Packing firms of middling size still stack cartons by hand at the end of their lines. They need a six-axis palletizing robot with its own stand and a carton clamp, which a dealer can set beside a roller conveyor and connect to our control cabinet and to air. Dealers will also fit grippers of their own, so the arm's rating counts at the tool flange. We are a specialist maker and expect to sell 400 a year.

The halls are dusty and unheated. A fitter must be able to exchange the arm without teaching the cell again. If control is lost at full swing speed with the rated load, the swing must still be stopped mechanically.

We have a machine shop, a paint line and an assembly hall. Foundries, forges, moulders, extruders, gear cutters, sheet-metal and welding firms and drive makers supply us.

| Target | Value |
|---|---|
| Load at the flange, gripper included | 120 kg, centre up to 400 mm out |
| Reach, swing axis to wrist centre | 2.0 m |
| Swing | at least 330°, at 120°/s |
| Carton's underside when set down, 1.4 m from the swing axis | 150 to 1,300 mm above the floor |
| Carton, clamped across its 400 mm | 600 x 400 x 385 mm, up to 40 kg |
| Room beside the carton, clamp open | at least 30 mm each side |
| Standing area on the floor | 950 x 950 mm at most |
| Mass of robot, stand and clamp | 1,600 kg at most |
| Supply | 400 V three-phase, 6 kW mean; air at 6 bar |
| Surroundings | 0 to 45 °C |
| Tool face | ISO 9409-1-100-6-M8 |
| Cost to build | under €35,000 |

## Design

**A load 2.6 m out**

I start with the links. The shoulder sits 260 mm out from the swing axis, the lower arm is 940 mm long, and the forearm is 800 mm with a 170 mm rise at the elbow. Stretched, that is 260 + 940 + 818 = 2,018 mm to the wrist centre. The flange is 200 mm further.

The rated load weighs 1,177 N. At full stretch it acts 2.36 m from the shoulder and asks 2,780 N m. The links add about 2,550 N m by estimated masses, so J2 needs 5,300. J3 needs 1,177 x 1.42 = 1,670, plus 470 for forearm and wrist: 2,140 N m. J5 needs 1,177 x 0.6 = 706, or 730 with the wrist's own weight, and J4 needs as much with the wrist square.

The top carton sets the stand's height. Its underside must reach 1,300 mm, and 385 more to clear a neighbour in its layer. Clamp and carton hang 826 mm below the wrist, which must therefore rise to 2,511 mm at 1.4 m out. With the arm on the floor the shoulder is at 540 mm, and even setting the carton down needs 1,953 mm from there; the links give 1,758. A 700 mm pedestal puts the shoulder at 1,240 mm, and the lifted carton needs 1,707.

**Holding up the arm**

The J2 reducer is rated 4,400 N m, less than the 5,300 asked. A larger drive would cost more and take all the lifting power from the 6 kW supply, so I counterbalance the arm. A coil spring that rises from 18 to 23 kN over the 215 mm stroke has a rate of 23 N/mm and must be compressed some 770 mm before it starts. A cylinder against nitrogen does it in less room. Bore 50 and rod 28 leave 1,348 mm²; at 170 bar that is 23 kN, on a lever of 154 mm with the arm level, or 3,500 N m. The drive keeps 1,800. At 0 °C the gas gives 7% less and J2 is asked about 2,050. At 45 °C the pressure is near 185 bar, so the accumulator is a 210 bar one.

The J2 motor gives 35 x 171 x 0.8 = 4,790 N m. Its brake holds 45 x 171 = 7,700, so the arm stays up if the gas is lost. J3 gets 16.7 x 171 x 0.8 = 2,280 N m on a 2,200 N m reducer. Sixteen M10 screws hold that reducer's case by friction: 16 x 29 kN x 0.15 x 0.11 m = 7.7 kN m, against 5.5 from the brake.

J1 carries no weight in its turning direction, but its bearings take 6.4 kN m of tilt. A hollow reducer leaves the middle to the cables, with the motor beside it on a 21 to 78 tooth pair, 130 to 1 in all. At its 5,000 N m peak it accelerates 1,300 kg m² to 120°/s in about 0.55 s.

The J2 reducer's own main bearings carry the arm, so the lower arm sits on one side without a second bearing. The reducers' tilt limits are still to be had from their maker and set against J1's 6.4 kN m and up to 10 on J2: 5 from the swing's peak, more in a stop, and 5 from the counterbalance, which pulls some 0.21 m to the side of its bearings.

**Three drives through one forearm**

Motors at the wrist would save shafts. But the J5 and J6 motors weigh 14 kg, which at 0.8 m is 110 N m where J3 has 60 left, and their cables would have to follow J4. I put all three wrist motors behind the elbow. J4 drives through a spur pair. J5 runs through a tube and J6 through a shaft inside it, each by bevel gears and at least one toothed belt to its reducer.

J4 and J5 each have an 8 N m motor of the same type and a ratio of 129: 8 x 129 x 0.8 = 826 N m, on reducers rated 800. J6 has 4.8 x 61 x 0.8 = 234 N m and is rated 180, which holds the load 150 mm off the tool axis. At J5, 24 M6 screws at 10 kN on an 87.5 mm radius hold 3.1 kN m by friction, against a 1,600 N m peak.

**Stopping the swing**

A fixed stop would cost part of the turn, so a dog on the turret swings a lever against a buffer on either side, which leaves 360°. At full speed the stretched arm carries 2.85 kJ. The rotor adds some 0.2, and a drive that still pushes at its peak while the turret turns 17° against the lever adds 5,000 x 0.3 = 1.5 kJ. That makes an estimated 4.6 kJ, too much for rubber of this size. Behind each buffer stands a steel cup, 30 mm outside and 20 inside, that folds: 393 mm² x 235 MPa = 92 kN over 44 mm, or 4.1 kJ. It is then renewed. This cup falls 0.5 kJ short, and the model still has it. Before the robot's release it must get a thicker wall, sized with a margin, and lever, dog and base must be checked for the higher force.

**Gripping the carton**

Two flat air cylinders pull the jaws in with 1,050 N each. At a friction of 0.5 the two pads hold 107 kg at rest, and 53 kg when lifted at 1 g. The 50 mm stroke gives 40 mm of opening and keeps 10 in reserve for soft cartons. Force and pad are 263 mm apart in height, a couple of 276 N m. Two rails with carriages 70 mm apart take it as 2 kN each, of 11.4 rated. A small linkage keeps the jaws centred.

**What 400 a year pays for**

The cost aim settles the processes. Foot, base, turret, lower arm and wrist housing are sand-cast ductile iron; elbow, forearm and fork are cast A356, because iron is over 2.5 times as heavy, and a forearm and fork of iron would overload J3. Castings need draft, cores and mostly 3 to 6 mm of stock on machined faces. At this volume a pattern is cheaper than milling from solid, and dies would not pay.

Spur gears are hobbed in pre-hardened 42CrMo4, which saves grinding. Shafts, pins and the counterbalance cylinder's round parts are turned. The pedestal is welded from 19 and 25 mm plate with a thicker top, then stress-relieved, and its seats are milled last. The clamp is mostly cut plate and sawn aluminium sections; bottom cover, belt cover and box lid are sheet. Motors, reducers, bearings, belts, bevel gears, rails, air cylinders and accumulator are bought.

**Cables, building and exchange**

The harness takes the swing in one loose coil, 1,080 mm long, inside the base, then follows the lower arm to the elbow. Air and signals reach the clamp in a 3.07 m hose that slides through a box above the elbow and stores its slack behind it.

I build on an open stand: turret, J1 and base; J2, lower arm and counterbalance; the elbow; then the forearm from the bench. The harness goes in, the bottom cover closes, and the wired arm is lifted onto the pedestal. A round and a diamond pin, both 16 mm, locate it, and 8 mm gauge-pin holes at every axis restore the zero positions.

**Against the brief**

- Load: not shown yet, at 2,140 of 2,200 N m on J3 and 730 of 800 on J4 and J5. J3's margin is thin and rests on estimated masses, so the forearm and wrist must be weighed; if they are too heavy, J3 needs a larger drive. The tilt limits of J1 and J2 are open too; a reducer that falls short must be replaced by a larger one.
- Reach: met, 2,018 mm.
- Swing: met, 360°; 120°/s turns the motor at 2,600 of 4,000 rpm.
- Mechanical stop: missed with the present cup, 4.1 kJ against 4.6; the stronger one is to be tested by crushing cups. The J2 and J3 blocks cushion only teaching speed; a full-speed crash there means an overhaul. Whether their abutments then hold the arm must be worked out before release.
- Set-down heights: met, with J5 at 111° of 125° for the highest lift; at 150 mm the wrist is 1,170 mm from the shoulder, with J3 19° of 78° below square. In some poses carton and arm can touch, and the controller must keep them apart.
- Carton of 40 kg: 53 kg by sum, to be tested on real board.
- Room beside the carton: met, 40 mm. Each jaw takes 33 mm there, and a little more to let go, so cartons can't be set down touching in that direction.
- Standing area: met, 820 x 820 mm.
- Mass: about 1,400 kg by estimate, to be weighed.
- Supply: 400 V and 6 bar met; mean power to be tested. The control cabinet with its servo drives is a separate design.
- 0 to 45 °C: J2's torque and the accumulator met by sums; the motors' heat at 45 °C, grease and seals to be tested, the seals also in dust.
- Tool face: met, with six M8 on a 100 mm circle, a 63 mm H7 recess and an 8 mm pin hole.
- Exchange without teaching: to be tested.
- Cost: not costed; suppliers' prices must be added up against the €35,000 before patterns are ordered. Sand castings, unground spur gears, one motor type for J4 and J5 and the cut-plate clamp serve it.

The coil in the base and the tool hose bend harder than I like, so their life needs a rig test. The J2 motor's pilot and the wrist shafts' bearing seats have tolerances at the edge of what our machines hold, and every piece must be inspected.

design.py (build123d, millimetres) builds the pieces and their assembly, and ends with product, the parts list, where each made piece names the folder of its shop programs. Part 1 of 7:

FILE: design.py
"""Six-axis palletizing robot, 120 kg payload and 2.0 m reach, with a hydropneumatic counterbalance, on its pedestal, with a carton clamp."""

import math
from bisect import bisect
from functools import cache
from itertools import accumulate
from typing import NamedTuple

from build123d import *


X, Y, Z = Vector(1, 0, 0), Vector(0, 1, 0), Vector(0, 0, 1)
CUT = Mode.SUBTRACT

# ---------------------------------------------------------------- standard sizes
PITCH = {3: 0.5, 4: 0.7, 5: 0.8, 6: 1, 8: 1.25, 10: 1.5, 12: 1.75, 16: 2, 20: 2.5}
CLEARANCE = {3: 3.4, 4: 4.5, 5: 5.5, 6: 6.6, 8: 9, 10: 11, 12: 13.5, 16: 17.5, 20: 22}
COUNTERBORE = {4: 8, 5: 9.5, 6: 11, 8: 14.5, 10: 17.5, 12: 20, 16: 26, 20: 40}
CAP_HEAD = {3: (5.5, 2.5), 4: (7, 3), 5: (8.5, 4), 6: (10, 5), 8: (13, 6), 10: (16, 8), 12: (18, 10), 16: (24, 14), 20: (30, 17)}  # ISO 4762: head, key
KEYS = {15: (5, 3, 2.3), 19: (6, 3.5, 2.8), 25: (4, 2.5, 1.8), 28: (8, 4, 3.3)}  # DIN 6885 by shaft: width, depth in shaft, in hub; the 25 mm tube's thin wall takes a smaller key than the table's
CIRCLIPS = {15: (14.3, 1, 20), 25: (23.9, 1.2, 30)}  # DIN 471 by shaft: groove, thickness, outside
SHOULDER_SCREWS = {8: (6, 11, 13, 5.5), 16: (12, 18, 24, 11), 20: (16, 22, 30, 14)}  # ISO 7379 by shoulder: thread, its length, head, its height
B6001, B6202, B6005, B6816 = (12, 28, 8), (15, 35, 11), (25, 47, 12), (80, 100, 10)  # ball bearings: bore, outside, width
FIT = 0.04  # off a spigot's diameter
RUN = 0.1  # between the moving parts of a bought unit
TIGHT = 0.01  # on a bearing's shaft seat
DIAMOND_PLAY = {6: 0.02, 8: 0.02, 12: 0.03, 16: 0.05}  # off a diamond pin's head, by its shank
SEAT_6001, SEAT_6005, SEAT_6202, SEAT_6816 = *(b[1] - 2 * TIGHT for b in (B6001, B6005)), B6202[1], B6816[1]  # housing seats: N7, and H7 for the rings that slide
GAUGE_D = 8  # each axis is mastered by a pin gauge in two reamed holes, one in each of its links
LEAD = 0.8  # lead-in chamfer
STOCK, DRAFTED_STOCK = 3, 5  # on the machined faces of castings, and on wide ones that stand upright in the mould
PRINT = 40  # a core's length outside its casting


class Holes(NamedTuple):
    """Like holes in one face; the plane's z points out of the metal."""
    on: Plane
    at: list
    d: float
    depth: float
    screw: float = 0
    thread: float = 0
    sink: float = 0
    through: bool = True
    reamed: bool = False
    sink_d: float = 0
    spare: float = 0


class Seat(NamedTuple):
    """A round machined face or bore: depth under the plane, stock above it, the opening it is cut from, and an island that stays."""
    on: Plane
    d: float
    depth: float
    start: float = 0
    above: float = STOCK
    fit: bool = False
    island: bool = False


class Flat(NamedTuple):
    """A rectangular machined face."""
    on: Plane
    length: float
    width: float
    above: float = STOCK


class Servo(NamedTuple):
    flange: float
    plate: float
    body: float
    corner: float
    stack: float
    brake: float
    cap: float
    cap_d: float
    pilot: float
    circle: float
    screw: float
    shaft: float
    shoulder: float
    reach: float
    end_screw: float


class Reducer(NamedTuple):
    """Lengths count back from the output face; bolts are (circle, number, thread); outlet: a grease port in the case, between the stages and the output seal."""
    out: float
    body: float
    flange: float
    length: float
    front: float
    back: float
    case_bolts: tuple
    out_bolts: tuple
    shaft: float
    through: bool = False
    sink: float = 0
    from_back: bool = False
    fit: float = FIT
    outlet: float = 0


class Stop(NamedTuple):
    """Two polyurethane blocks on a circle round an axis; a lug squeezes each lengthwise against a cast abutment. size: length, width, height."""
    r: float
    size: tuple
    screw: float
    angles: tuple


def face(origin, normal, x=None):
    return Plane(origin, x_dir=x or (Y if abs(normal.X) > 0.99 else X), z_dir=normal)


def polar(r, degrees):
    return r * math.cos(math.radians(degrees)), r * math.sin(math.radians(degrees))


def ring(circle, count, first=None):
    return [polar(circle / 2, (180 / count if first is None else first) + 360 * k / count) for k in range(count)]


def grid(xs, ys):
    return [(x, y) for x in xs for y in ys]


def both(v):
    return -v, v


def oblong(x0, x1, y0, y1, r=0):
    return [(x0, y0, r), (x1, y0, r), (x1, y1, r), (x0, y1, r)]


def octagon(half, corner, r=0):
    side = half - corner
    return [(x, y, r) for x, y in [(half, -side), (half, side), (side, half), (-side, half), (-half, side), (-half, -side), (-side, -half), (side, -half)]]


def tapped(on, at, m, deep, through=False):
    return Holes(on, at, round(m - PITCH[m] + 0.01, 1), deep if through else deep + 3 * PITCH[m], m, deep, through=through)


def clear(on, at, m, depth, sink=0, sink_d=0):
    return Holes(on, at, CLEARANCE[m], depth, m, sink=sink, sink_d=sink and (sink_d or COUNTERBORE[m]))


def tooling(on, at, depth):
    """Holes by which a large casting is screwed to its fixture."""
    return Holes(on, at, 6.6 if depth < 70 else 9, depth)


def reamed(on, at, d, depth, through=False, spare=0):
    """spare: how much deeper a blind hole is drilled than it is reamed; without it, it is reamed to a flat bottom."""
    return Holes(on, at, d, depth, through=through, reamed=True, spare=spare)


def bolt_ring(bolts):
    return ring(*bolts[:2]), bolts[2]


def radial(centre, r, degrees):
    """The plane that touches an upright cylinder at that angle."""
    way = Vector(*polar(1, degrees))
    return face(Vector(centre) + way * r, way, Z)


def stop_end(stop, degrees, side, back=0):
    """The inner and outer corner of a block's end; side 1 is the counter-clockwise one."""
    length, width, _ = stop.size
    return [tuple(Vector(stop.r + u, side * (length / 2 + back)).rotate(Axis.Z, degrees))[:2] for u in both(width / 2)]


def stop_seats(stop, on, sides):
    """The abutments' faces, for blocks whose middles lie in that plane."""
    turns = [on.location * Rot(0, 0, a) for a in stop.angles]
    return [Plane(turn * face((stop.r, s * stop.size[0] / 2, 0), Y * -s).location) for turn, s in zip(turns, sides)]


def buffer_taps(stop, on, deep, through=False):
    return tapped(on, grid(both(stop.size[1] / 4), [0]), stop.screw, deep, through)


CENTRE = [(0, 0)]

PEDESTAL_H = 700
SHOULDER_OUT, SHOULDER_UP = 260, 540
ARM_L = 940
ELBOW_UP = 170
FOREARM_L = 800
FLANGE_OUT = 200
SWING, LEAN, DROOP, TWIST = 8, 35, 7, -12  # J1 from the front, J2 from upright, J3 from square, J6
BEND = 90 - LEAN - DROOP  # J5: the tool looks at the floor

BASE = Pos(0, 0, PEDESTAL_H)
TURRET = BASE * Rot(0, 0, SWING - 90)  # x forward, y to the robot's left
ARM = TURRET * Pos(SHOULDER_OUT, 0, SHOULDER_UP) * Rot(90, 0, 0) * Rot(0, 0, 90 - LEAN)  # x along the link, z to the robot's right
ELBOW = ARM * Pos(ARM_L, 0, 0) * Rot(0, 0, -90 - DROOP)
FOREARM = ELBOW * Pos(0, ELBOW_UP, 0)
WRIST = FOREARM * Pos(FOREARM_L, 0, 0) * Rot(0, 0, -BEND)
TOOL = WRIST * Pos(FLANGE_OUT, 0, 0) * Rot(0, -90, 0) * Rot(0, 0, 180 + TWIST)  # z up, x across the carton

# ---------------------------------------------------------------- bought drives
LARGE = Servo(flange=180, plate=18, body=156, corner=30, stack=170, brake=62, cap=62, cap_d=124, pilot=114.3, circle=200, screw=12, shaft=28, shoulder=14, reach=60, end_screw=8)
SMALL = Servo(flange=100, plate=10, body=100, corner=30, stack=134, brake=43, cap=40, cap_d=94, pilot=95, circle=115, screw=8, shaft=19, shoulder=8, reach=45, end_screw=5)
LONG = SMALL._replace(stack=152, cap=30)  # J4 and J5, on the small motor's flange and shaft
PILOT_H = 3
SOCKET_UP, SOCKET_OUT = 16, 20  # a motor's angled sockets: axis above the body, mouth from the middle
R1 = Reducer(250, 300, 346, 100, 60, 100, (322, 18, 12), (200, 12, 16), 110)
R2 = Reducer(230, 270, 316, 125, 20, 45, (294, 18, 12), (180, 12, 16), 48)
R3 = Reducer(170, 200, 238, 150, 18, 40, (220, 16, 10), (130, 12, 12), 48)
R4 = Reducer(140, 166, 206, 100, 14, 30, (186, 12, 8), (112, 8, 10), 64, through=True, outlet=22)
R5 = Reducer(140, 160, 190, 62, 51, 62, (175, 24, 6), (96, 8, 10), 30, through=True, sink=6.5, from_back=True, fit=TIGHT)  # its back is flush with the fork's side, under the cover's rim
R6 = Reducer(84, 104, 152, 64, 8, 38, (118, 8, 6), (46, 8, 8), 24, sink=7, outlet=17)
SPIGOT = 5  # every output enters its link by so much
REGISTER = 18  # length of a reducer's pilot
INPUT_GEAR_HUB, INPUT_GEAR_FACE, INPUT_GEAR_PLAY, INPUT_GEAR_GRIP = 44, 14, 0.3, 26  # the input gears of J2 and J3 have no bearing but the motor's
CORD, CORD_ROOM = 3, 2.4  # O-rings, squeezed by a fifth
MOTOR_SEAT = PILOT_H + CORD_ROOM  # where a motor opens into a gear room, an O-ring lies under its pilot

# ---------------------------------------------------------------- pedestal
FLOOR_W, FLOOR_T, FLOOR_HOLE = 820, 25.4, 440
TOP_W, TOP_T, TOP_HOLE = 660, 29, 400  # the column is welded and painted inside through the hole
COLUMN_W, WALL_T = 596, 19.05
WALL_H = PEDESTAL_H - TOP_T - FLOOR_T
WALL = oblong(-COLUMN_W / 2, COLUMN_W / 2 - WALL_T, 0, WALL_H)
GUSSET, GUSSET_AT = [(0, 0), (95, 0), (95, 130), (38, 465), (0, 465)], 255
RIB, RIB_AT = oblong(0, 16, 0, WALL_H), (-45, 122, -45, 122)
ANCHORS = [p for p in grid((-365, 0, 365), (-365, 0, 365)) if p != (0, 0)]
FOOT_BOLTS_AT, FOOT_WASHER = grid(both(275), both(205)) + grid(both(205), both(275)), (21, 37, 3)
TOP_TAPS = tapped(face((0, 0, TOP_T), Z), FOOT_BOLTS_AT, 20, TOP_T, True)
TOP_STOCK = 31.75
TOP_SEATS = [Flat(face((x, y, TOP_T), Z), 204, 204, TOP_STOCK - TOP_T) for x, y in grid(both(236), both(236))]  # milled in one plane on the welded pedestal
FOOT_PINS_AT, FOOT_PIN = [(-250, -250), (250, 250)], (16, 70)  # they keep the taught positions when the robot is exchanged
TOP_PINS = reamed(TOP_TAPS.on, FOOT_PINS_AT, FOOT_PIN[0], 20)
TOP_TOOLING = tooling(face((0, 0, TOP_STOCK), Z), ring(428, 4, 0), TOP_STOCK)  # for tie rods down the column to the machine's table

# ---------------------------------------------------------------- foot plate and base
FOOT_W, FOOT_CORNER, FOOT_PAD_H, FOOT_H, FOOT_BORE = 644, 80, 38, 60, 520
FOOT_RELIEF_W, FOOT_RELIEF_H = 280, 13
FOOT_RIM = [(0, 30), (640, 30), (638, 42), (616, FOOT_H + STOCK), (0, FOOT_H + STOCK)]
FOOT_BOLTS = clear(face((0, 0, FOOT_PAD_H), Z), FOOT_BOLTS_AT, 20, FOOT_PAD_H, 2)
FOOT_SCREWS = clear(face((0, 0, 0), -Z), ring(562, 16), 12, FOOT_H, 28)
BASE_PIN_AT, BASE_PIN = polar(281, 157.5), (12, 24)
FOOT_PINS = [reamed(FOOT_BOLTS.on, FOOT_PINS_AT, FOOT_PIN[0] + 0.03, FOOT_PAD_H, True), reamed(face((0, 0, FOOT_H), Z), [BASE_PIN_AT], BASE_PIN[0], BASE_PIN[1] / 2)]
FOOT_TOOLING = tooling(face((0, 0, FOOT_PAD_H), Z), grid(both(309), both(124)), FOOT_PAD_H - FOOT_RELIEF_H)
FOOT_CUTS = [Flat(face((0, 0, 0), -Z), FOOT_W + 4, FOOT_W + 4), Seat(face((0, 0, FOOT_H), Z), 626, 0, 505), Seat(face((0, 0, FOOT_H), Z), FOOT_BORE, 8, 508, 0, True)]
BOTTOM_COVER = [(*tuple(Vector(p).rotate(Axis.Z, turn))[:2], 4) for turn in range(0, 360, 90) for p in ((232, -135), (278, -135), (278, 135), (232, 135))]  # shuts the harness in, between the pads
BOTTOM_COVER_T, BOTTOM_COVER_TAPS = 1.9, tapped(face((0, 0, FOOT_RELIEF_H), -Z), grid(both(262), both(110)) + grid(both(110), both(262)), 5, 10)
BASE_TOP, BASE_UNDER = 200, 172
FLARE = [(0, FOOT_H - SPIGOT - STOCK), (612, FOOT_H - SPIGOT - STOCK), (610, 74, 14), (504, 141, 300), (372, BASE_TOP - 1), (280, BASE_TOP - 1), (276, BASE_TOP + STOCK), (0, BASE_TOP + STOCK)]
FACET, FACET_ANGLES = [(310, 71), (164, BASE_TOP), (310, BASE_TOP)], (0, 180, 270)  # the flats on the flare's front and sides
LABEL_PAD, LABEL_PAD_H = oblong(*both(57), *both(42), 8), 2.5
LABEL_SEAT = face((250, 0, 124), Vector(FACET[1][1] - FACET[0][1], 0, FACET[0][0] - FACET[1][0]).normalized(), Y)
FLARE_ROOM = [(0, 10), (494, 10), (498, FOOT_H - SPIGOT - STOCK), (494, 96, 20), (350, BASE_UNDER - STOCK, 20), (62, BASE_UNDER - STOCK), (60, BASE_TOP + PRINT), (0, BASE_TOP + PRINT)]
BOX_W, BOX_FRONT, BOX_BACK, BOX_TOP = 344, 255, 430, 208
BOX_FLOOR, BOX_CEILING, BOX_WALL = 76, 192, 16
BOX_BLEND = [(0, 0), (28, 35), (28, 115), (0, 115)]  # fills the crease between box and flare, where the sand would stand thin
PANEL = face((0, BOX_BACK, (BOX_FLOOR + BOX_CEILING) / 2), Y, -X)  # the connector plate's seat
PANEL_W, PANEL_H, PANEL_T = 340, 148, 4.76
PANEL_SCREWS_AT = grid((-150, 0, 150), both(67.5))
TUBE_D, TUBE_BORE, TUBE_FLANGE, TUBE_FLANGE_T, TUBE_L = 70, 62, 108, 8, 170  # cable tube
TUBE_RING_D, CARRIER_RING_D = 78, 176  # O-ring recesses over the tube's flange and under the J1 carrier, inside their bolt circles
TUBE_SCREWS = clear(face((0, 0, -TUBE_FLANGE_T), -Z), ring(92, 4), 6, TUBE_FLANGE_T)
J1_OUT = face((0, 0, BASE_TOP - SPIGOT), -Z)
BASE_INSIDE = face((0, 0, BASE_UNDER), -Z)
J1_OUT_SCREWS = clear(BASE_INSIDE, *bolt_ring(R1.out_bolts), BASE_TOP - SPIGOT - BASE_UNDER)
PLUG_M, PLUG_L = 10, 8  # grease inlets and outlets
SUMP_R, GREASE_WAY_D, DRAIN_BOSS = 76, 12, oblong(160, 191, -15, 15, 5)  # J1 is filled from the deck and drains from under its reducer
J1_DRAIN = tapped(face((DRAIN_BOSS[1][0], 0, 183), X), CENTRE, PLUG_M, 12)._replace(depth=DRAIN_BOSS[1][0] - SUMP_R)
J1_SUMP = Holes(face((SUMP_R, 0, BASE_TOP - SPIGOT - CORD_ROOM), Z), CENTRE, GREASE_WAY_D, 12, through=False)
# Swing stop: a degree past either end of the travel the turret's dog has laid the lever against a buffer. In a crash the steel cup behind it, which lies along the lever's arc, folds
# and brings the arm to rest from full speed; it is then renewed. At LEVER_LIMIT the lever lies on a cast horn, still in the dog's way
LEVER_PIVOT, LEVER_PIN_D, LEVER_BOSS_D = face((0, 385, BOX_TOP + 5), Z), 50, 58
LEVER_NOSE, LEVER_W, LEVER_ROOT, LEVER_HUB, LEVER_T, LEVER_SWING, LEVER_LIMIT = 185, 48, 58, 100, 25.4, 16, 39
LEVER_PIN_TOP, LEVER_WASHER, LEVER_SCREW = LEVER_PIVOT.offset(LEVER_T + 0.4), (56, 5), 8
CRUSH_D, CRUSH_BORE, CRUSH_L, CRUSH_FLOOR, BUFFER_T, BUFFER_EDGE = 30, 20, 80, 5, 6, 2
CRUSH_SCREW = clear(face((0, 0, CRUSH_FLOOR), Z), CENTRE, 8, CRUSH_FLOOR)
CRUSH_ARM, CRUSH_ANGLE, CRUSH_Z, CRUSH_ROOM = 125, 24, 225, 28  # its place along the lever, its slant, its height, and half the channel that it folds in
STOP_WALL_TOP, STOP_WALL_T, STOP_WALL_X, HORN_ARMS = 240, 32, BOX_W / 2 - 1, (106, 70)


def on_flank(arm, swing):
    """A point of the lever's leading flank, so far from the pivot, with the lever swung so far."""
    return Vector(LEVER_W / 2, -arm, CRUSH_Z - LEVER_PIVOT.origin.Z).rotate(Axis.Z, swing) + LEVER_PIVOT.origin


def by_cup(along, across=0):
    """A place on the box, from the middle of the cup's seat: into the wall, and toward the lever's pivot."""
    cos, sin = polar(1, CRUSH_ANGLE - LEVER_SWING)
    stand_off = ((CRUSH_D / 2 - BUFFER_EDGE) * sin + BUFFER_EDGE) / cos - BUFFER_EDGE  # the flank meets the buffer's edge first
    return tuple(on_flank(CRUSH_ARM, LEVER_SWING) + Vector(stand_off + BUFFER_T + CRUSH_L + along, across).rotate(Axis.Z, CRUSH_ANGLE))[:2]


STOP_WALL = [*[(*tuple(on_flank(arm, LEVER_LIMIT))[:2], 4) for arm in HORN_ARMS], (*by_cup(STOP_WALL_T, 40), 20), (*by_cup(STOP_WALL_T, -9), 8), (STOP_WALL_X, BOX_FRONT + 2, 5),
             (by_cup(-30, -CRUSH_ROOM)[0], BOX_FRONT + 2, 4), (*by_cup(-30, -CRUSH_ROOM), 4), (*by_cup(1, -CRUSH_ROOM), 3), (*by_cup(1, CRUSH_ROOM), 3)]
STOP_WALL_PAD = [(*by_cup(*p), 3) for p in ((-STOCK - 1, -CRUSH_D / 2 - 1), (10, -CRUSH_D / 2 - 1), (10, CRUSH_D / 2 + 1), (-STOCK - 1, CRUSH_D / 2 + 1))]
J1_SEATS = [face((s * by_cup(0)[0], by_cup(0)[1], CRUSH_Z), (X * -s).rotate(Axis.Z, s * CRUSH_ANGLE), Y.rotate(Axis.Z, s * CRUSH_ANGLE)) for s in (1, -1)]
STOP_WALL_CUTS = [Flat(on, CRUSH_D + 4, 2 * (CRUSH_Z - BOX_TOP), DRAFTED_STOCK) for on in J1_SEATS]
BASE_CUTS = [
    Seat(face((0, 0, FOOT_H - SPIGOT), -Z), FOOT_BORE + 8, 0, 490),
    Seat(face((0, 0, FOOT_H), -Z), 660, 0, FOOT_BORE - 0.4, SPIGOT + STOCK, True, True),
    Seat(BASE_INSIDE, 240, 0, 56),
    Seat(face((0, 0, BASE_TOP), Z), 284, 0, 56),
    Seat(face((0, 0, BASE_TOP), Z), R1.out, SPIGOT, 56, 0, True),
    Seat(face((0, 0, BASE_TOP - SPIGOT), Z), CARRIER_RING_D, CORD_ROOM, 56, 0), Seat(BASE_INSIDE, TUBE_RING_D, CORD_ROOM, 56, 0),
    Seat(face((0, 0, BASE_TOP - SPIGOT - CORD_ROOM), Z), TUBE_D, 22, 56, 0, True),
    Seat(LEVER_PIN_TOP, LEVER_BOSS_D, 0, above=11), Seat(LEVER_PIVOT, 92, 0, LEVER_PIN_D - RUN, LEVER_T + 0.4, True, True),
    *[Flat(face((x, BOX_FRONT + 52, STOP_WALL_TOP), Z, Y), 116, 124) for x in both(STOP_WALL_X - 56)],
    Flat(PANEL, BOX_W + 10, 172, 2 * STOCK)]
BASE_TOOLING = tooling(face((0, 0, BASE_TOP - 1), Z), ring(320, 8), 30)
FRAME_EARTH = tapped(face((0, 0, FOOT_H), -Z), [polar(323, a) for a in (248, 255)], 6, BOX_FLOOR - FOOT_H, True)  # two studs in the casting itself, headed on its bare underside
BASE_HOLES = [J1_OUT_SCREWS, tapped(face((0, 0, FOOT_H), -Z), FOOT_SCREWS.at, 12, 21), tapped(BASE_INSIDE, TUBE_SCREWS.at, 6, 14),
              tapped(PANEL, PANEL_SCREWS_AT, 6, 12), tapped(LEVER_PIN_TOP, CENTRE, LEVER_SCREW, 18), *[tapped(face(on.origin - on.z_dir * STOP_WALL_T, -on.z_dir, on.x_dir), CENTRE, CRUSH_SCREW.screw, STOP_WALL_T, True) for on in J1_SEATS],
              reamed(face((*BASE_PIN_AT, FOOT_H), -Z), CENTRE, BASE_PIN[0] + 0.02, BASE_PIN[1] / 2 + 1), FRAME_EARTH, J1_SUMP, J1_DRAIN]
CONNECTORS_AT, CONNECTOR_CUT = [(20, -28), (20, 28)], (86, 35)  # heavy-duty size 16B
CONNECTOR_SCREWS_AT = grid(both(51.5), both(16))
AIR_INLET_AT, TOOL_SOCKET_AT, EARTH_AT = (137, 25), (100, 25), (115, -30)
BOARD_AT, BOARD_W, BOARD_H, BOARD_T, STANDOFF_H = (-101, 22), 90, 56, 1.6, 10
BOARD_HOLES_AT = grid(both(39), both(22))
BATTERY_AT, BATTERY, BATTERY_SCREWS_AT = (BOARD_AT[0], -33), (66, 34, 32), grid(both(40), [0])


def shifted(points, *centres):
    return [(cx + x, cy + y) for cx, cy in centres for x, y in points]


HATCH, HATCH_WINDOW = (oblong(BOARD_AT[0] - x, BOARD_AT[0] + x, -y, y, 4) for x, y in ((61, 60), (49, 53)))  # battery and board come out on this cover
HATCH_SCREWS = clear(face((0, 0, PANEL_T), Z), shifted(grid(both(55.5), both(28)), (BOARD_AT[0], 0)), 4, PANEL_T)
PANEL_TAPS, HATCH_TAPS = ([tapped(HATCH_SCREWS.on, at, m, PANEL_T, True) for at, m in taps] for taps in (
    [(shifted(CONNECTOR_SCREWS_AT, *CONNECTORS_AT) + HATCH_SCREWS.at, 4), ([EARTH_AT], 6)], [(shifted(BATTERY_SCREWS_AT, BATTERY_AT), 4), (shifted(BOARD_HOLES_AT, BOARD_AT), 3)]))
EARTH_NUT_T, EARTH_RING_T = 5.2, 1
BULKHEAD_D = 16

# ---------------------------------------------------------------- hose clamps: bore, axis above the foot, screw pitch, width, screw
CLAMP_L, CLAMP_M, CLAMP_S = (51, 36, 74, 28, 6), (42, 29, 60, 26, 6), (22, 20, 42, 20, 5)
CLAMP_BASE, CLAMP_TOOL, CLAMP_DECK, CLAMP_SHOULDER, HOSE_GUIDE = (32, *CLAMP_M[1:]), (35, *CLAMP_M[1:]), (28, *CLAMP_S[1:]), (16, *CLAMP_S[1:]), (62, 40, CLAMP_L[2], 24, CLAMP_L[4])
CLAMP_FOOT = 10
TRUMPET_NECK, TRUMPET_BORE, TRUMPET_R = (42, 6), 37, 22  # the tool hose leaves its clamp over this flare, which keeps it from kinking


def clamp_taps(on, clamp, deep=12, through=False):
    """The hose runs along the plane's x."""
    return tapped(on, grid([0], both(clamp[2] / 2)), clamp[4], deep, through)


BASE_CLAMP = face((0, 272, BOX_FLOOR), Z, -Y)
BASE_HOLES.append(clamp_taps(face((0, BASE_CLAMP.origin.Y, FOOT_H), -Z, Y), CLAMP_M, BOX_FLOOR - FOOT_H, True))

# ---------------------------------------------------------------- turret
SKIRT_Z, DECK_Z, GEAR_ROOM_Z = 208, 342, 329
J1_TOP = BASE_TOP - SPIGOT + R1.length
TURRET_PARTING = 300
DECK = [(0, SKIRT_Z - STOCK), (388, SKIRT_Z - STOCK), (391, 258, 6), (420, 274, 10), (422, TURRET_PARTING), (419, DECK_Z, 26), (0, DECK_Z)]
DECK_ROOM = [(0, SKIRT_Z - PRINT), (356, SKIRT_Z - PRINT), (358, SKIRT_Z), (358, 264), (340, 274), (340, J1_TOP - STOCK), (256, J1_TOP - STOCK), (254, GEAR_ROOM_Z, 4),
             (112, GEAR_ROOM_Z), (108, GEAR_ROOM_Z - STOCK), (63, GEAR_ROOM_Z - STOCK), (60, DECK_Z + PRINT), (0, DECK_Z + PRINT)]
SWING_MODULE, SWING_TEETH, SWING_FACE = 3, (21, 78), 20
SWING_MOTOR_ANGLE = 150
J1_MOTOR = face((*polar(SWING_MODULE * sum(SWING_TEETH) / 2, SWING_MOTOR_ANGLE), 364), Z, Vector(*polar(1, SWING_MOTOR_ANGLE)))
CENTRE_GEAR_Z = 305
CABLE_SEAL = (TUBE_D, 90, 10)
GEAR_SPIGOT = 3
SHOULDER_D, SHOULDER_FACE, SHOULDER_BACK, SHOULDER_PAD = 360, 10, 113, 120
J2_OUT = face((SHOULDER_OUT, SHOULDER_FACE - R2.back, SHOULDER_UP), -Y)
J2_SEAT, J2_MOTOR = J2_OUT.offset(-R2.back), face((SHOULDER_OUT, SHOULDER_PAD, SHOULDER_UP), Y)
SHOULDER_WEB = [(62, 300), (110, 262), (232, 284, 120), (386, 416), (SHOULDER_OUT, SHOULDER_UP), (84, 520), (92, 400, 200)]
SHOULDER_POCKET = [(112, 350, 8), (262, 350, 8), (275, 376, 8), (195, 394, 60), (112, 456, 8)]  # on the far side
SHELF, SHELF_Z, SHELF_TOP = [(-170, -20), (-380, -76, 30), (-380, -294, 30), (-120, -322, 200), (252, -344, 44), (252, -252, 40), (120, -215, 60), (105, -120)], 266, 322
KEEL, KEEL_Z, KEEL_RISE = [(-150, -50), (-366, -88, 24), (-366, -282, 24), (-110, -300, 90), (90, -262, 70), (90, -130)], 246, 9  # the outrigger is a channel, open below, that deepens toward the skirt
KEEL_POCKET = [(-216, -106, 14), (-336, -116, 14), (-336, -256, 14), (-112, -272, 60), (0, -252, 6), (0, -226, 6), (-130, -200, 120)]
TRUNNION_AT, CHEEK_GAP, CHEEK_T = Vector(-315, -185, 400), 70, 28  # the counterbalance swings between two cheeks on the outrigger
CHEEK = [(-56, -90), (56, -90), (34, 40, 34), (-34, 40, 34)]
CHEEKS = [face(TRUNNION_AT + Y * s * (CHEEK_GAP + CHEEK_T), Y * s, X * -s) for s in both(1)]
TRUNNION_D, TRUNNION_SCREWS_AT = 25, grid([0], both(22))
J2_STOP, J2_STRIKES = Stop(192, (80, 50, 42), 6, (-42, 231)), (-7, 142)  # a block cushions 0.3 kJ, an overrun at teaching speed, and its abutment is the stop; the arm's angles above the horizontal when one of its lugs meets a block
J2_SEATS = stop_seats(J2_STOP, J2_SEAT.offset(3 + J2_STOP.size[2] / 2), both(1))
J2_WALL = [(140, TURRET_PARTING), (270, TURRET_PARTING), *shifted([*stop_end(J2_STOP, J2_STOP.angles[0], -1)[::-1], polar(170, 284), polar(170, 265), *stop_end(J2_STOP, J2_STOP.angles[1], 1)], (SHOULDER_OUT, SHOULDER_UP))]
J2_GAUGE_R, J2_GAUGE_ANGLE, J2_GAUGE_LEAN = 170, 130, 45  # in line when the arm leans so far forward
J1_GAUGE_AT, J1_GAUGE_SWING = (-222, -248), 20  # in the turret's shelf; in line when the turret is swung so far to the right
BASE_HOLES.append(reamed(face((0, 0, STOP_WALL_TOP), Z).rotated((0, 0, -90 - J1_GAUGE_SWING)), [J1_GAUGE_AT], GAUGE_D, 12))
LINER_SEAT, LINER_FLANGE, LINER_FLANGE_T, LINER_SPIGOT, LINER_D, LINER_BORE, LINER_L = face((0, 0, DECK_Z + 13), Z), 87, 5, 68, 61, 53, 197  # turns with the turret, and lines the cable tube
LINER_SCREWS = clear(face((0, 0, LINER_FLANGE_T), Z), ring(78, 3, 0), 4, LINER_FLANGE_T)
GRIP_D, GRIP_BORE, GRIP_L, GRIP_DOWN = 56, CLAMP_BASE[0], 22, 59  # the grommet in the liner, from which the harness hangs
SHELF_CLAMP = face((-110, -259, SHELF_TOP + 4), Z)
CUP, CUP_D, CUP_DEEP, GLAND_L = face((205, -297, SHELF_TOP), Z), 67, 46, 18  # the dress pack's foot
TROUGH_L, TROUGH_W = 96, 24  # leads the hose's lines out of the cup
SHELF_BOSS, SHELF_BOSS_D = face((98, -196, SHELF_TOP + 6), Z), 22  # its screw holds a user's clip
DECK_RECESS, DECK_RECESS_ANGLE = oblong(196, 240, -38, 38, 8), -38
TURRET_CLAMPS = [face((-132, -76, DECK_Z + 10), Z, Vector(*polar(1, 205))), face((SHOULDER_OUT - 142, SHOULDER_BACK, 490), Y)]
J1_CASE_AT = [p for p in ring(*R1.case_bolts[:2]) if math.dist(p, polar(R1.case_bolts[0] / 2, -SWING_MOTOR_ANGLE)) > 1]  # none under the pinion
TURRET_PLUGS = [tapped(face((0, 0, DECK_Z), Z), [polar(100, 245), polar(100, 305)], PLUG_M, DECK_Z - GEAR_ROOM_Z, True), tapped(J2_MOTOR, grid([0], both(108)), PLUG_M, 24, True)]
TURRET_CUTS = [
    Seat(face((0, 0, SKIRT_Z), -Z), 396, 0, 270),
    Seat(face((0, 0, J1_TOP), -Z), 338, 0, 246),
    Seat(face((0, 0, J1_TOP - 26), -Z), R1.flange, 26, 334, 0, True),
    Seat(face((0, 0, GEAR_ROOM_Z - 1), -Z), 116, 0, 56),
    Seat(face((0, 0, GEAR_ROOM_Z - 1), -Z), *CABLE_SEAL[1:], 62, 0, True),
    Seat(face((0, 0, GEAR_ROOM_Z + 9), -Z), 76, 6, 62, 0), Seat(face((0, 0, GEAR_ROOM_Z + 15), -Z), LINER_SPIGOT, 12, 60, 0),
    Flat(J1_MOTOR, LARGE.flange + 4, LARGE.flange + 4),
    Seat(J1_MOTOR, LARGE.pilot, MOTOR_SEAT, 76, 0, True),
    Flat(SHELF_CLAMP, 36, 84), Flat(TURRET_CLAMPS[0], 30, 64),
    Seat(J2_SEAT, R2.flange + 10, 0, 256),
    Seat(J2_SEAT, R2.body, REGISTER + 2, 258, 0, True),
    Seat(J2_MOTOR, 256, 0, 86),
    Seat(J2_MOTOR, LARGE.pilot, MOTOR_SEAT, 86, 0, True)]
TURRET_HOLES = [
    tapped(face((0, 0, J1_TOP), -Z), J1_CASE_AT, 12, 23), tapped(J1_MOTOR, ring(LARGE.circle, 4), 12, 20), tapped(J2_SEAT, *bolt_ring(R2.case_bolts), 23),
    tapped(J2_MOTOR, ring(LARGE.circle, 4), 12, 24, True), *[buffer_taps(J2_STOP, on, 12) for on in J2_SEATS], clamp_taps(SHELF_CLAMP, CLAMP_M), tapped(LINER_SEAT, LINER_SCREWS.at, 4, 7.2)._replace(depth=8.3),
    reamed(face((0, 0, SHELF_TOP), Z), [J1_GAUGE_AT], GAUGE_D, SHELF_TOP - SHELF_Z, True), reamed(J2_SEAT.offset(-1), [polar(J2_GAUGE_R, 90 - J2_GAUGE_LEAN + J2_GAUGE_ANGLE)], GAUGE_D, 12),
    tapped(Plane(J2_SEAT.location * radial((0, 0, -26), SHOULDER_D / 2, 48).location), CENTRE, 8, 14),  # for a user's bracket
    *[h for on in CHEEKS for h in (reamed(on, CENTRE, TRUNNION_D, CHEEK_T, True), tapped(on, TRUNNION_SCREWS_AT, 8, 16))],
    tapped(SHELF_BOSS, CENTRE, 8, 14), *TURRET_PLUGS, *[clamp_taps(on, CLAMP_S, 9) for on in TURRET_CLAMPS],
    *[tapped(radial((0, 0, 234), 195, a), CENTRE, 10, 19, True) for a in range(30, 360, 30)]]  # for dogs that narrow the swing
DOG = [(185, -28), (255, -9, 5), (255, 9, 5), (185, 28)]
EYE_AT, EYE, EYE_Z = 65, oblong(190, 250, -17, 17, 14), (270, 312)  # a sling's lug on the left side
DOG_Z = (SKIRT_Z + 1, TURRET_PARTING)
TURRET_TOOLING = [tooling(face((0, 0, SHELF_TOP), Z), [(-236, -150), (-45, -240)], 30), tooling(face((0, 0, EYE_Z[1]), Z), [polar(233, EYE_AT)], EYE_Z[1] - EYE_Z[0])]

# ---------------------------------------------------------------- lower arm
ARM_ROOT_R, ARM_TIP_R, ARM_WALL, ARM_EDGE = 150, 124, 15, 12
# x, inner face, outer face, front, rear, the outer face's front and rear edge, width of the front and rear faces
ARM_ROWS = [(0, 42, 140, -ARM_ROOT_R, ARM_ROOT_R, -126, 126, 62), (130, 44, 200, -136, 126, -44, 82, 58), (280, 58, 228, -125, 96, -18, 64, 56), (480, 100, 246, -132, 78, -25, 52, 46),
            (640, 122, 252, -136, 76, -35, 50, 40), (800, 124, 246, -128, 100, -60, 68, 40), (ARM_L, 126, 214, -ARM_TIP_R, ARM_TIP_R, -102, 102, 52)]
ARM_ROOM = (150, 805)
ARM_ROOT, ARM_TIP = face((0, 0, -J2_OUT.origin.Y - SPIGOT), -Z), face((ARM_L, 0, 120), -Z)
ROOT_FLOOR, TIP_FLOOR = face(ARM_ROOT.origin + Z * 35, Z), face(ARM_TIP.origin + Z * 30, Z)
ROOT_POCKET, TIP_POCKET = 226, 172
ARM_PASSAGE_D, ARM_PASSAGE_Z = 78, 124
ARM_WINDOW = oblong(330, 480, -32, 32, 30)
ARM_CLAMPS = [face((x, 8, z), Z) for x, z in ((230, 230), (790, 252))]
GROMMET, GROMMET_L = face((136, 0, ARM_PASSAGE_Z), Z), 22
ARM_OUTLET, ARM_OUTLET_D, OUTLET_GROMMET_L = face((ARM_L - 198, 0, 125), Z), 60, 14  # the motor cables leave for the elbow here
J2_LUG_T = 46
J2_LUGS = [[*stop_end(J2_STOP, a - strike, s), stop_end(J2_STOP, a - strike, s, J2_LUG_T / 2)[1], stop_end(J2_STOP, a - strike, s, J2_LUG_T)[0]] for a, strike, s in zip(J2_STOP.angles, J2_STRIKES, (1, -1))]
J2_LUG_Z, J2_LUG_ROOT_Z = (-6, 84), 44
J3_STOP, J3_STRIKES = Stop(144, (32, 36, 22), 5, (142, 184)), (58, -10)  # a block cushions 30 J; the lower arm's directions, seen from the elbow, when a block meets the elbow's abutment
J3_LUG, J3_LUG_Z = shifted([p for a, s in zip(J3_STOP.angles, (1, -1)) for p in stop_end(J3_STOP, a, s)[::s]], (ARM_L, 0)), 94
J3_SEATS = stop_seats(J3_STOP, face((ARM_L, 0, J3_LUG_Z + 1 + J3_STOP.size[2] / 2), Z), (1, -1))
J3_GAUGE_ANGLE, J3_GAUGE_DROOP = 7, 50  # in line when the forearm is so far down from square
ARM_EAR, ARM_EAR_Z = oblong(120, J2_GAUGE_R + 14, -14, 14, 12), (46, 76)
CRANK_R, CRANK_ANGLE, CRANK_BOSS_D, CRANK_SHANK = 165, 98, 76, (32, 48)  # the counterbalance pulls here; its line passes the shoulder's axis when the arm stands just behind upright
CRANK = face((*polar(CRANK_R, CRANK_ANGLE), 168), Z)
CRANK_WEB, CRANK_WEB_Z = [(105, -85), (CRANK_R + 14, -32), (CRANK_R + 14, 32), (105, 85)], (70, 132)
J2_OUT_SCREWS = clear(ROOT_FLOOR, *bolt_ring(R2.out_bolts), 30)
J3_OUT_SCREWS = clear(TIP_FLOOR, *bolt_ring(R3.out_bolts), 25)
HUB_RECESS, HUB_RECESS_H = 96, 10
ARM_GATE = Flat(face((2.5 - ARM_ROOT_R, 0, 78), -X), 64, 72)  # where the runner is cut off
ARM_TOOLING = [tooling(ROOT_FLOOR.offset(STOCK), ring(70, 4), 28), tooling(TIP_FLOOR.offset(STOCK), ring(70, 4), 23)]
ARM_CUTS = [Seat(ARM_ROOT, 272, 0, HUB_RECESS - 4), Seat(ARM_ROOT, R2.out, SPIGOT, HUB_RECESS + 12, 0, True), Seat(ARM_TIP, 212, 0, HUB_RECESS - 4), Seat(ARM_TIP, R3.out, SPIGOT, HUB_RECESS + 12, 0, True),
            ARM_GATE, Seat(CRANK, CRANK_BOSS_D, 0), Seat(CRANK, CRANK_SHANK[0], CRANK_SHANK[1], 0, 0, True),
            Seat(ROOT_FLOOR, 212, 0, 148, island=True), Seat(TIP_FLOOR, 156, 0, 104, island=True),
            *[Flat(on, 44, 104) for on in ARM_CLAMPS]]
ARM_HOLES = [J2_OUT_SCREWS, J3_OUT_SCREWS, *[buffer_taps(J3_STOP, on, 12) for on in J3_SEATS], *[clamp_taps(on, CLAMP_L, 9) for on in ARM_CLAMPS],
             reamed(face((*polar(J2_GAUGE_R, J2_GAUGE_ANGLE), ARM_EAR_Z[0]), -Z), CENTRE, GAUGE_D, ARM_EAR_Z[1] - ARM_EAR_Z[0], True),
             reamed(face(ARM_TIP.origin + Vector(*polar(J3_STOP.r, 270 - J3_GAUGE_DROOP + J3_GAUGE_ANGLE), 6), -Z), CENTRE, GAUGE_D, 76, True)]

# ---------------------------------------------------------------- counterbalance: z runs from its trunnions to the crank, x toward the turret
# Oil under the accumulator's nitrogen pulls the piston back with 18 to 23 kN (135 to 170 bar): 3.5 kN m about J2 with the arm level, of 5 kN m at full load
CRANK_LINE = Vector(SHOULDER_OUT, TRUNNION_AT.Y, SHOULDER_UP) + (X * CRANK_R).rotate(Axis.Y, LEAN - 90 - CRANK_ANGLE) - TRUNNION_AT
BALANCER = TURRET * face(TRUNNION_AT, CRANK_LINE.normalized(), Y).location
RING_D, RING_Z, TRUNNION_BUSH = 136, (-36, 30), (20, 25, 20)
ACCUMULATOR_D, ACCUMULATOR_L, ACCUMULATOR_R, ACCUMULATOR_ANGLE = 167, 190, 132, 52
BARREL_D, BARREL_BORE, BARREL_Z, BARREL_SPIGOT, BARREL_SCREWS_AT = 82.55, 50, (-22, 258), (82, 6), ring(69, 8, ACCUMULATOR_ANGLE - 22.5)
BARREL_RING_D = BARREL_BORE + 2 * CORD
RING_SEATS = [radial((0, 0, 0), RING_D / 2, a) for a in (180, 0)]
RING_SCREWS = clear(face((0, 0, RING_Z[0]), -Z), BARREL_SCREWS_AT, 6, BARREL_Z[0] - RING_Z[0])
RING_VENT = tapped(RING_SCREWS.on, CENTRE, PLUG_M, RING_SCREWS.depth, True)
RING_HOLES = [RING_SCREWS, *[reamed(on, CENTRE, TRUNNION_BUSH[1], 30, True) for on in RING_SEATS]]
BARREL_TAPS = [tapped(face((0, 0, z), Z * s), BARREL_SCREWS_AT, 6, 18) for z, s in zip(BARREL_Z, both(1))]
TRUNNION_FLANGE = (62, 8)
TRUNNION_SCREWS = clear(face((0, 0, TRUNNION_FLANGE[1]), Z), TRUNNION_SCREWS_AT, 8, TRUNNION_FLANGE[1])
PULL_ROD_D, PULL_ROD_L, ROD_END_L, LOCK_NUT_T = 28, 365, 58, 10
ROD_NOSE_D = 21  # butts on the piston; an O-ring round it shuts the oil off from the piston's screw
PULL_ROD_TAPS = [tapped(face((0, 0, 0), -Z), CENTRE, 12, 24), tapped(face((0, 0, PULL_ROD_L), Z), CENTRE, 20, 36)]
PISTON_L, PISTON_RECESS, PISTON_SEAL, PISTON_LUG = 30, 8, (40, BARREL_BORE, 8), (42, 4)  # the seal is stretched over a low lug; the oil presses it against the piston's body
PISTON_SCREW, PISTON_WASHER = clear(face((0, 0, 0), -Z), CENTRE, 12, PISTON_L, 15, 25), (13, 24, 2.5)  # a hardened washer spreads the head's load on the bronze
HEAD_T, ROD_SEAL, ROD_BUSH, WIPER_T = 50, (PULL_ROD_D, 36, 7), (PULL_ROD_D, 32, 25), 7
ROD_HOLE_D, BUSH_SHOULDER_T = 29, HEAD_T - BARREL_SPIGOT[1] - ROD_SEAL[2] - ROD_BUSH[2] - WIPER_T  # the shoulder holds the bush against the oil's thrust on the seal
HEAD_BACK, HEAD_FRONT = face((0, 0, 0), -Z), face((0, 0, HEAD_T), Z)

HEAD_W, HEAD_EAR = 98, [(48, -22, 10), (ACCUMULATOR_R + 26, -22, 10), (ACCUMULATOR_R + 26, 22, 10), (48, 22, 10)]
HEAD = [(*tuple(Vector(x, y).rotate(Axis.Z, ACCUMULATOR_ANGLE))[:2], r) for x, y, r in HEAD_EAR + [(*p, 20) for p in ring(HEAD_W / math.cos(math.pi / 8), 8)[1:-1]]]
OIL_WAY_Z, OIL_PORT_R = 26, 21.5
PORT_FACE_L, PORT_FACE_W, PORT_FACE_DEEP = 36, 50, 2  # the plug and the filling block seal on faces milled in the flame-cut edge
ACCUMULATOR_PORT = tapped(face((*polar(ACCUMULATOR_R, ACCUMULATOR_ANGLE), 0), -Z), CENTRE, 20, 19)
OIL_WAY = tapped(radial((0, 0, OIL_WAY_Z), ACCUMULATOR_R + 26 - PORT_FACE_DEEP, ACCUMULATOR_ANGLE), CENTRE, 12, 12)._replace(depth=ACCUMULATOR_R + 25 - PORT_FACE_DEEP - OIL_PORT_R)
GAUGE_ANGLE = ACCUMULATOR_ANGLE + 135
GAUGE_PORT = tapped(radial((0, 0, OIL_WAY_Z), HEAD_W / 2 - PORT_FACE_DEEP, GAUGE_ANGLE), CENTRE, 12, 14)._replace(depth=HEAD_W / 2 - PORT_FACE_DEEP - 1 - OIL_PORT_R)
PORT_FACES = [Flat(face(h.on.origin + Z * (HEAD_T - OIL_WAY_Z), h.on.z_dir, Z), 2 * PORT_FACE_L, PORT_FACE_W, PORT_FACE_DEEP) for h in (OIL_WAY, GAUGE_PORT)]
HEAD_SCREWS = clear(HEAD_FRONT, BARREL_SCREWS_AT, 6, HEAD_T - BARREL_SPIGOT[1], 8)
HEAD_CUTS = [Seat(HEAD_BACK, *BARREL_SPIGOT, 0, 0, True), Seat(HEAD_BACK.offset(-BARREL_SPIGOT[1]), *ROD_SEAL[1:], 0, 0, True),
             Seat(HEAD_BACK.offset(-BARREL_SPIGOT[1] - ROD_SEAL[2]), *ROD_BUSH[1:], 0, 0, True), Seat(HEAD_FRONT, ROD_SEAL[1], WIPER_T, 0, 0, True),
             Seat(HEAD_FRONT.offset(-WIPER_T), ROD_HOLE_D, BUSH_SHOULDER_T + 1, 0, 0)]
HEAD_HOLES = [HEAD_SCREWS, ACCUMULATOR_PORT, Holes(HEAD_BACK.offset(-BARREL_SPIGOT[1]), [polar(OIL_PORT_R, -a) for a in (ACCUMULATOR_ANGLE, GAUGE_ANGLE)], 5, OIL_WAY_Z - BARREL_SPIGOT[1] + 2, through=False)]
EYE_BALL, EYE_D, EYE_W = (25, 36, 20), 64, 17  # the rod end's spherical bearing: bore, ball, width
CRANK_COLLAR = -TRUNNION_AT.Y - EYE_BALL[2] / 2 - CRANK.origin.Z
CRANK_TAP, CRANK_WASHER = tapped(face((0, 0, CRANK_COLLAR + EYE_BALL[2] - 0.5), Z), CENTRE, 10, 20), (10.5, 30, 2.5)

# ---------------------------------------------------------------- elbow housing
J3_OUT = face((0, 0, ARM_TIP.origin.Z + SPIGOT), Z)
J3_SEAT, J3_MOTOR = J3_OUT.offset(-R3.back), face((0, 0, -95), -Z)
DRUM_R, DRUM_Z = 110, (J3_MOTOR.origin.Z - STOCK, J3_SEAT.origin.Z + STOCK)
DRUM = [(0, DRUM_Z[0]), (2 * DRUM_R - 5, DRUM_Z[0], 6), (2 * DRUM_R, 0), (2 * DRUM_R, 50, 5), (246, 55, 4), (244, DRUM_Z[1]), (0, DRUM_Z[1])]
DRUM_ROOM = [(0, DRUM_Z[0] - PRINT), (90, DRUM_Z[0] - PRINT), (94, -68), (186, -68, 10), (194, -34), (194, DRUM_Z[1]), (191, DRUM_Z[1] + PRINT), (0, DRUM_Z[1] + PRINT)]
DRUM_PAD, DRUM_PAD_Z = oblong(*both(LARGE.flange / 2 + 2), *both(LARGE.flange / 2 + 2), 22), -62
ELBOW_EAR, ELBOW_EAR_T = oblong(-31, 11, -13, 13, 11), 16
ELBOW_EARS = [face((*at, 0), Z, Vector(*polar(1, a))) for at, a in ((polar(131, 140), 140), (polar(131, 250), 250), ((210, 8), -50))]
ELBOW_TOOLING = [tooling(on.offset(ELBOW_EAR_T / 2), CENTRE, ELBOW_EAR_T) for on in ELBOW_EARS]
GEAR_FACE_X, J4_X = 140, 280
J4_OUT = face((J4_X, ELBOW_UP, 0), X)
J4_SEAT, GEAR_FACE = J4_OUT.offset(-R4.back), face((GEAR_FACE_X, ELBOW_UP, 0), -X)
NOSE_D, GEAR_ROOM_D = 218, R4.body
# x, underside, top, half width, fullness, taper toward the underside
ELBOW_ROWS = [(30, -102, 200, 74, 3.2, 0.1), (85, -76, 268, 88, 2.6, 0.2), (135, -38, 279, 102, 2.25, 0.26), (195, 12, 279, 107, 2.1, 0.14), (235, 50, 279, 108.5, 2, 0.03),
              (J4_SEAT.origin.X + DRAFTED_STOCK, ELBOW_UP - NOSE_D / 2, ELBOW_UP + NOSE_D / 2, NOSE_D / 2, 2, 0)]
BAY_FLOOR, BAY_W, BAY_R = 70, 28, 9.525  # the wrist's motors stand in a bay above the drum
BAY = [(-20, BAY_FLOOR - 1), (GEAR_FACE_X - DRAFTED_STOCK, BAY_FLOOR - 1, 4), (GEAR_FACE_X - DRAFTED_STOCK, 360), (-20, 360)]
ROLL_MODULE, ROLL_TEETH, ROLL_FACE = 2, (41, 79), 18
ROLL_WHEEL_X = GEAR_FACE_X + 10
MOTOR_PITCH, ROLL_TURN = 110, 118  # J6's motor stands in line with the forearm, J5's to the left of it, J4's high on the right
ROLL_MOTOR_AT, PINION_ROOM = polar(ROLL_MODULE * sum(ROLL_TEETH) / 2, 90 - ROLL_TURN), (89, 37)
HUMP_ROWS, HUMP_Z = [(130, 204, 335, 66, 6), (160, 204, 334, 65, 5), (180, 204, 329, 60, 4), (192, 204, 316, 52, 3), (204, 200, 286, 38, 2.4), (222, 200, 250, 18, 2)], 48
THROAT_ROWS, THROAT_WINDOW = [(100, -42, 56, 48, 3, 0.3), (135, -20, 57, 55, 3, 0.3), (165, 4, 72, 55, 3, 0.3), (190, 26, 72, 46, 3, 0.25), (212, 48, 72, 26, 2.6, 0.1)], oblong(102, 124, -36, 36, 8)  # the throat is hollow
ROOF_L, ROOF_W = 92, 84
ROOF = face((195, ELBOW_UP + 115, -ROOF_W / 2), Y)
BOX_SCREWS_AT = grid(both(32), (12, 33))
J3_ABUTMENT, J3_ABUTMENT_TOP = [p for a, strike, s in zip(J3_STOP.angles, J3_STRIKES, both(1)) for p in stop_end(J3_STOP, a + strike - 180, s)[::-s]], 116
DRUM_CLAMP = radial((0, 0, -40), DRUM_R + 6, 204)  # in the middle of the arm's sweep
ELBOW_PLUGS = [tapped(radial((0, 0, -45), DRUM_R - 1, a), CENTRE, PLUG_M, 10)._replace(depth=18) for a in (165, 260)] + [
    tapped(face((ROLL_WHEEL_X + 12, ELBOW_UP, NOSE_D / 2 - 1), Z), CENTRE, PLUG_M, 12)._replace(depth=30)]
ELBOW_CUTS = [
    Seat(J3_SEAT, 248, 0, 186, 8), Seat(J3_SEAT, R3.body, REGISTER + 2, 188, 0, True),
    Seat(J3_MOTOR, 250, 0, 86), Seat(J3_MOTOR, LARGE.pilot, MOTOR_SEAT, 86, 0, True),
    Seat(J4_SEAT, NOSE_D + 10, 0, 152, DRAFTED_STOCK), Seat(J4_SEAT, GEAR_ROOM_D, 116, 154, 0, True)]
COVER_SCREWS_AT = [(36, -90), (106, 6), (60, 76), *grid([-40], both(87))]
ROLL_MOTOR_SCREWS_AT = shifted(sorted(ring(SMALL.circle, 4)), ROLL_MOTOR_AT)  # the upper two reach through the cover into the housing
ELBOW_HOLES = [tapped(J3_SEAT, *bolt_ring(R3.case_bolts), 24), tapped(J3_MOTOR, ring(LARGE.circle, 4), 12, 20), tapped(J4_SEAT, *bolt_ring(R4.case_bolts), 21),
               tapped(GEAR_FACE, COVER_SCREWS_AT + ROLL_MOTOR_SCREWS_AT[2:], 8, 17), tapped(ROOF, BOX_SCREWS_AT, 6, 13), clamp_taps(DRUM_CLAMP, CLAMP_S, 8), *ELBOW_PLUGS,
               reamed(face((0, 0, J3_ABUTMENT_TOP), Z), [polar(J3_STOP.r, J3_GAUGE_ANGLE)], GAUGE_D, 12), reamed(face((212, ELBOW_UP, NOSE_D / 2), Z), CENTRE, GAUGE_D, 12)]
SHROUD_SEAT, SHROUD_L = R4.back - R4.front, 50  # two halves hide the J4 reducer's flange and bolts
SHROUD_GAP, SHROUD_SCREW_ANGLES = 0.5, (30, 150)
SHROUD = [(0, SHROUD_GAP), (NOSE_D, SHROUD_GAP), (NOSE_D - 2, 28, 24), (R4.body + 10, SHROUD_L, 2), (0, SHROUD_L)]
SHROUD_ROOM = [(0, SHROUD_GAP), (R4.flange + 2, SHROUD_GAP), (R4.flange + 2, SHROUD_SEAT + 1), (R4.flange - 4, SHROUD_SEAT + 1), (R4.flange - 4, SHROUD_SEAT + 10, 2), (R4.body + 2, SHROUD_L - 10), (R4.body + 2, SHROUD_L), (0, SHROUD_L)]
SHROUD_SCREWS = clear(face((0, 0, SHROUD_L), Z), [polar(R4.case_bolts[0] / 2, a) for a in SHROUD_SCREW_ANGLES], 4, SHROUD_L - SHROUD_SEAT, SHROUD_L - SHROUD_SEAT - 8)
SHROUD_TAPS = tapped(face((0, 0, -R4.front), Z), [(s * x, s * y) for s in both(1) for x, y in SHROUD_SCREWS.at], 4, 10)

# gear cover and motor case: z runs back from the face that each is screwed to
GEAR_COVER_T, GEAR_COVER_SPIGOT = 16, 2.5
GEAR_COVER = [(72, 172, 20), (72, 96, 30), (104, 52, 30), (116, 19, 12), (162, 16, 24), (162, -112, 20), (-36, -108, 70), (-90, -54, 70), (-90, 62, 50), (-72, 96, 24), (-72, 172, 20)]
COVER_BACK, J4_MOTOR = face((0, 0, GEAR_COVER_T), Z), face((*ROLL_MOTOR_AT, GEAR_COVER_T), Z)
CASE_SCREWS_AT, CASE_PINS_AT = [(62, -20), (62, 35), (-62, -26), (-30, 63), *grid(both(40), [-157])], [(62, 8), (-62, -11)]
TUBE_SEAL, WAVE_H = (28, 40, 5), 2  # the tube's rear bearing floats in the cover, on a wave washer
COVER_SCREWS = clear(COVER_BACK, COVER_SCREWS_AT, 8, GEAR_COVER_T, 8.5)
GEAR_COVER_CUTS = [Seat(COVER_BACK, B6005[1] + 2 * TIGHT, B6005[2], 0, 0, True), Seat(COVER_BACK.offset(-B6005[2]), TUBE_SEAL[1], 7, 0, 0, True),
                   Seat(J4_MOTOR, SMALL.pilot, MOTOR_SEAT, 0, 0, True), Seat(J4_MOTOR.offset(-MOTOR_SEAT), PINION_ROOM[0] - 2, 19 - MOTOR_SEAT, 0, 0)]
CASE_SEAT = face(COVER_BACK.origin, Z, -X)
GEAR_COVER_HOLES = [COVER_SCREWS, clear(COVER_BACK, ROLL_MOTOR_SCREWS_AT[2:], 8, GEAR_COVER_T), tapped(COVER_BACK, ROLL_MOTOR_SCREWS_AT[:2], 8, 10.5)._replace(depth=12.5),
                    tapped(CASE_SEAT, CASE_SCREWS_AT, 6, 10), reamed(CASE_SEAT, CASE_PINS_AT, 6, 10, spare=1)]
CASE_FLANGE, CASE_FLANGE_T = [(72, -80), (72, 44, 6), (58, 52, 6), (58, 73, 14), (-52, 73, 12), (-52, 2, 2), (-72, 2, 10), (-72, -80)], 12
J5_MOTOR, J6_MOTOR = face((0, -MOTOR_PITCH, 54), Z), face((0, 0, 134), Z)
MOTOR_PLATE, MOTOR_PLATE_T = oblong(-70, 70, -56, 51, 6), 12.7
SLOTS_AT, SLOT_IN, SLOT_OUT, SLOT_WASHER = grid(both(61), both(36)), 3, 2, (6.4, 12, 1.6)  # the J5 motor slides in to take its belt, and out to tension it
PLATE_SEAT = J5_MOTOR.offset(-MOTOR_PLATE_T)
BELT_ROOM_R, BELT_ROOM_H, BELL_BORE = 36, 34, 60
BELT_WINDOW, BELT_WINDOW_L, BELT_WINDOW_H = face((-69, -100, 20), -X), 76, 30  # the belt is guided on and its tension measured here
BELT_COVER, BELT_COVER_T, BELT_COVER_SCREWS_AT = oblong(*both(55), *both(19.5), 4), 1.9, grid(both(48), [6])
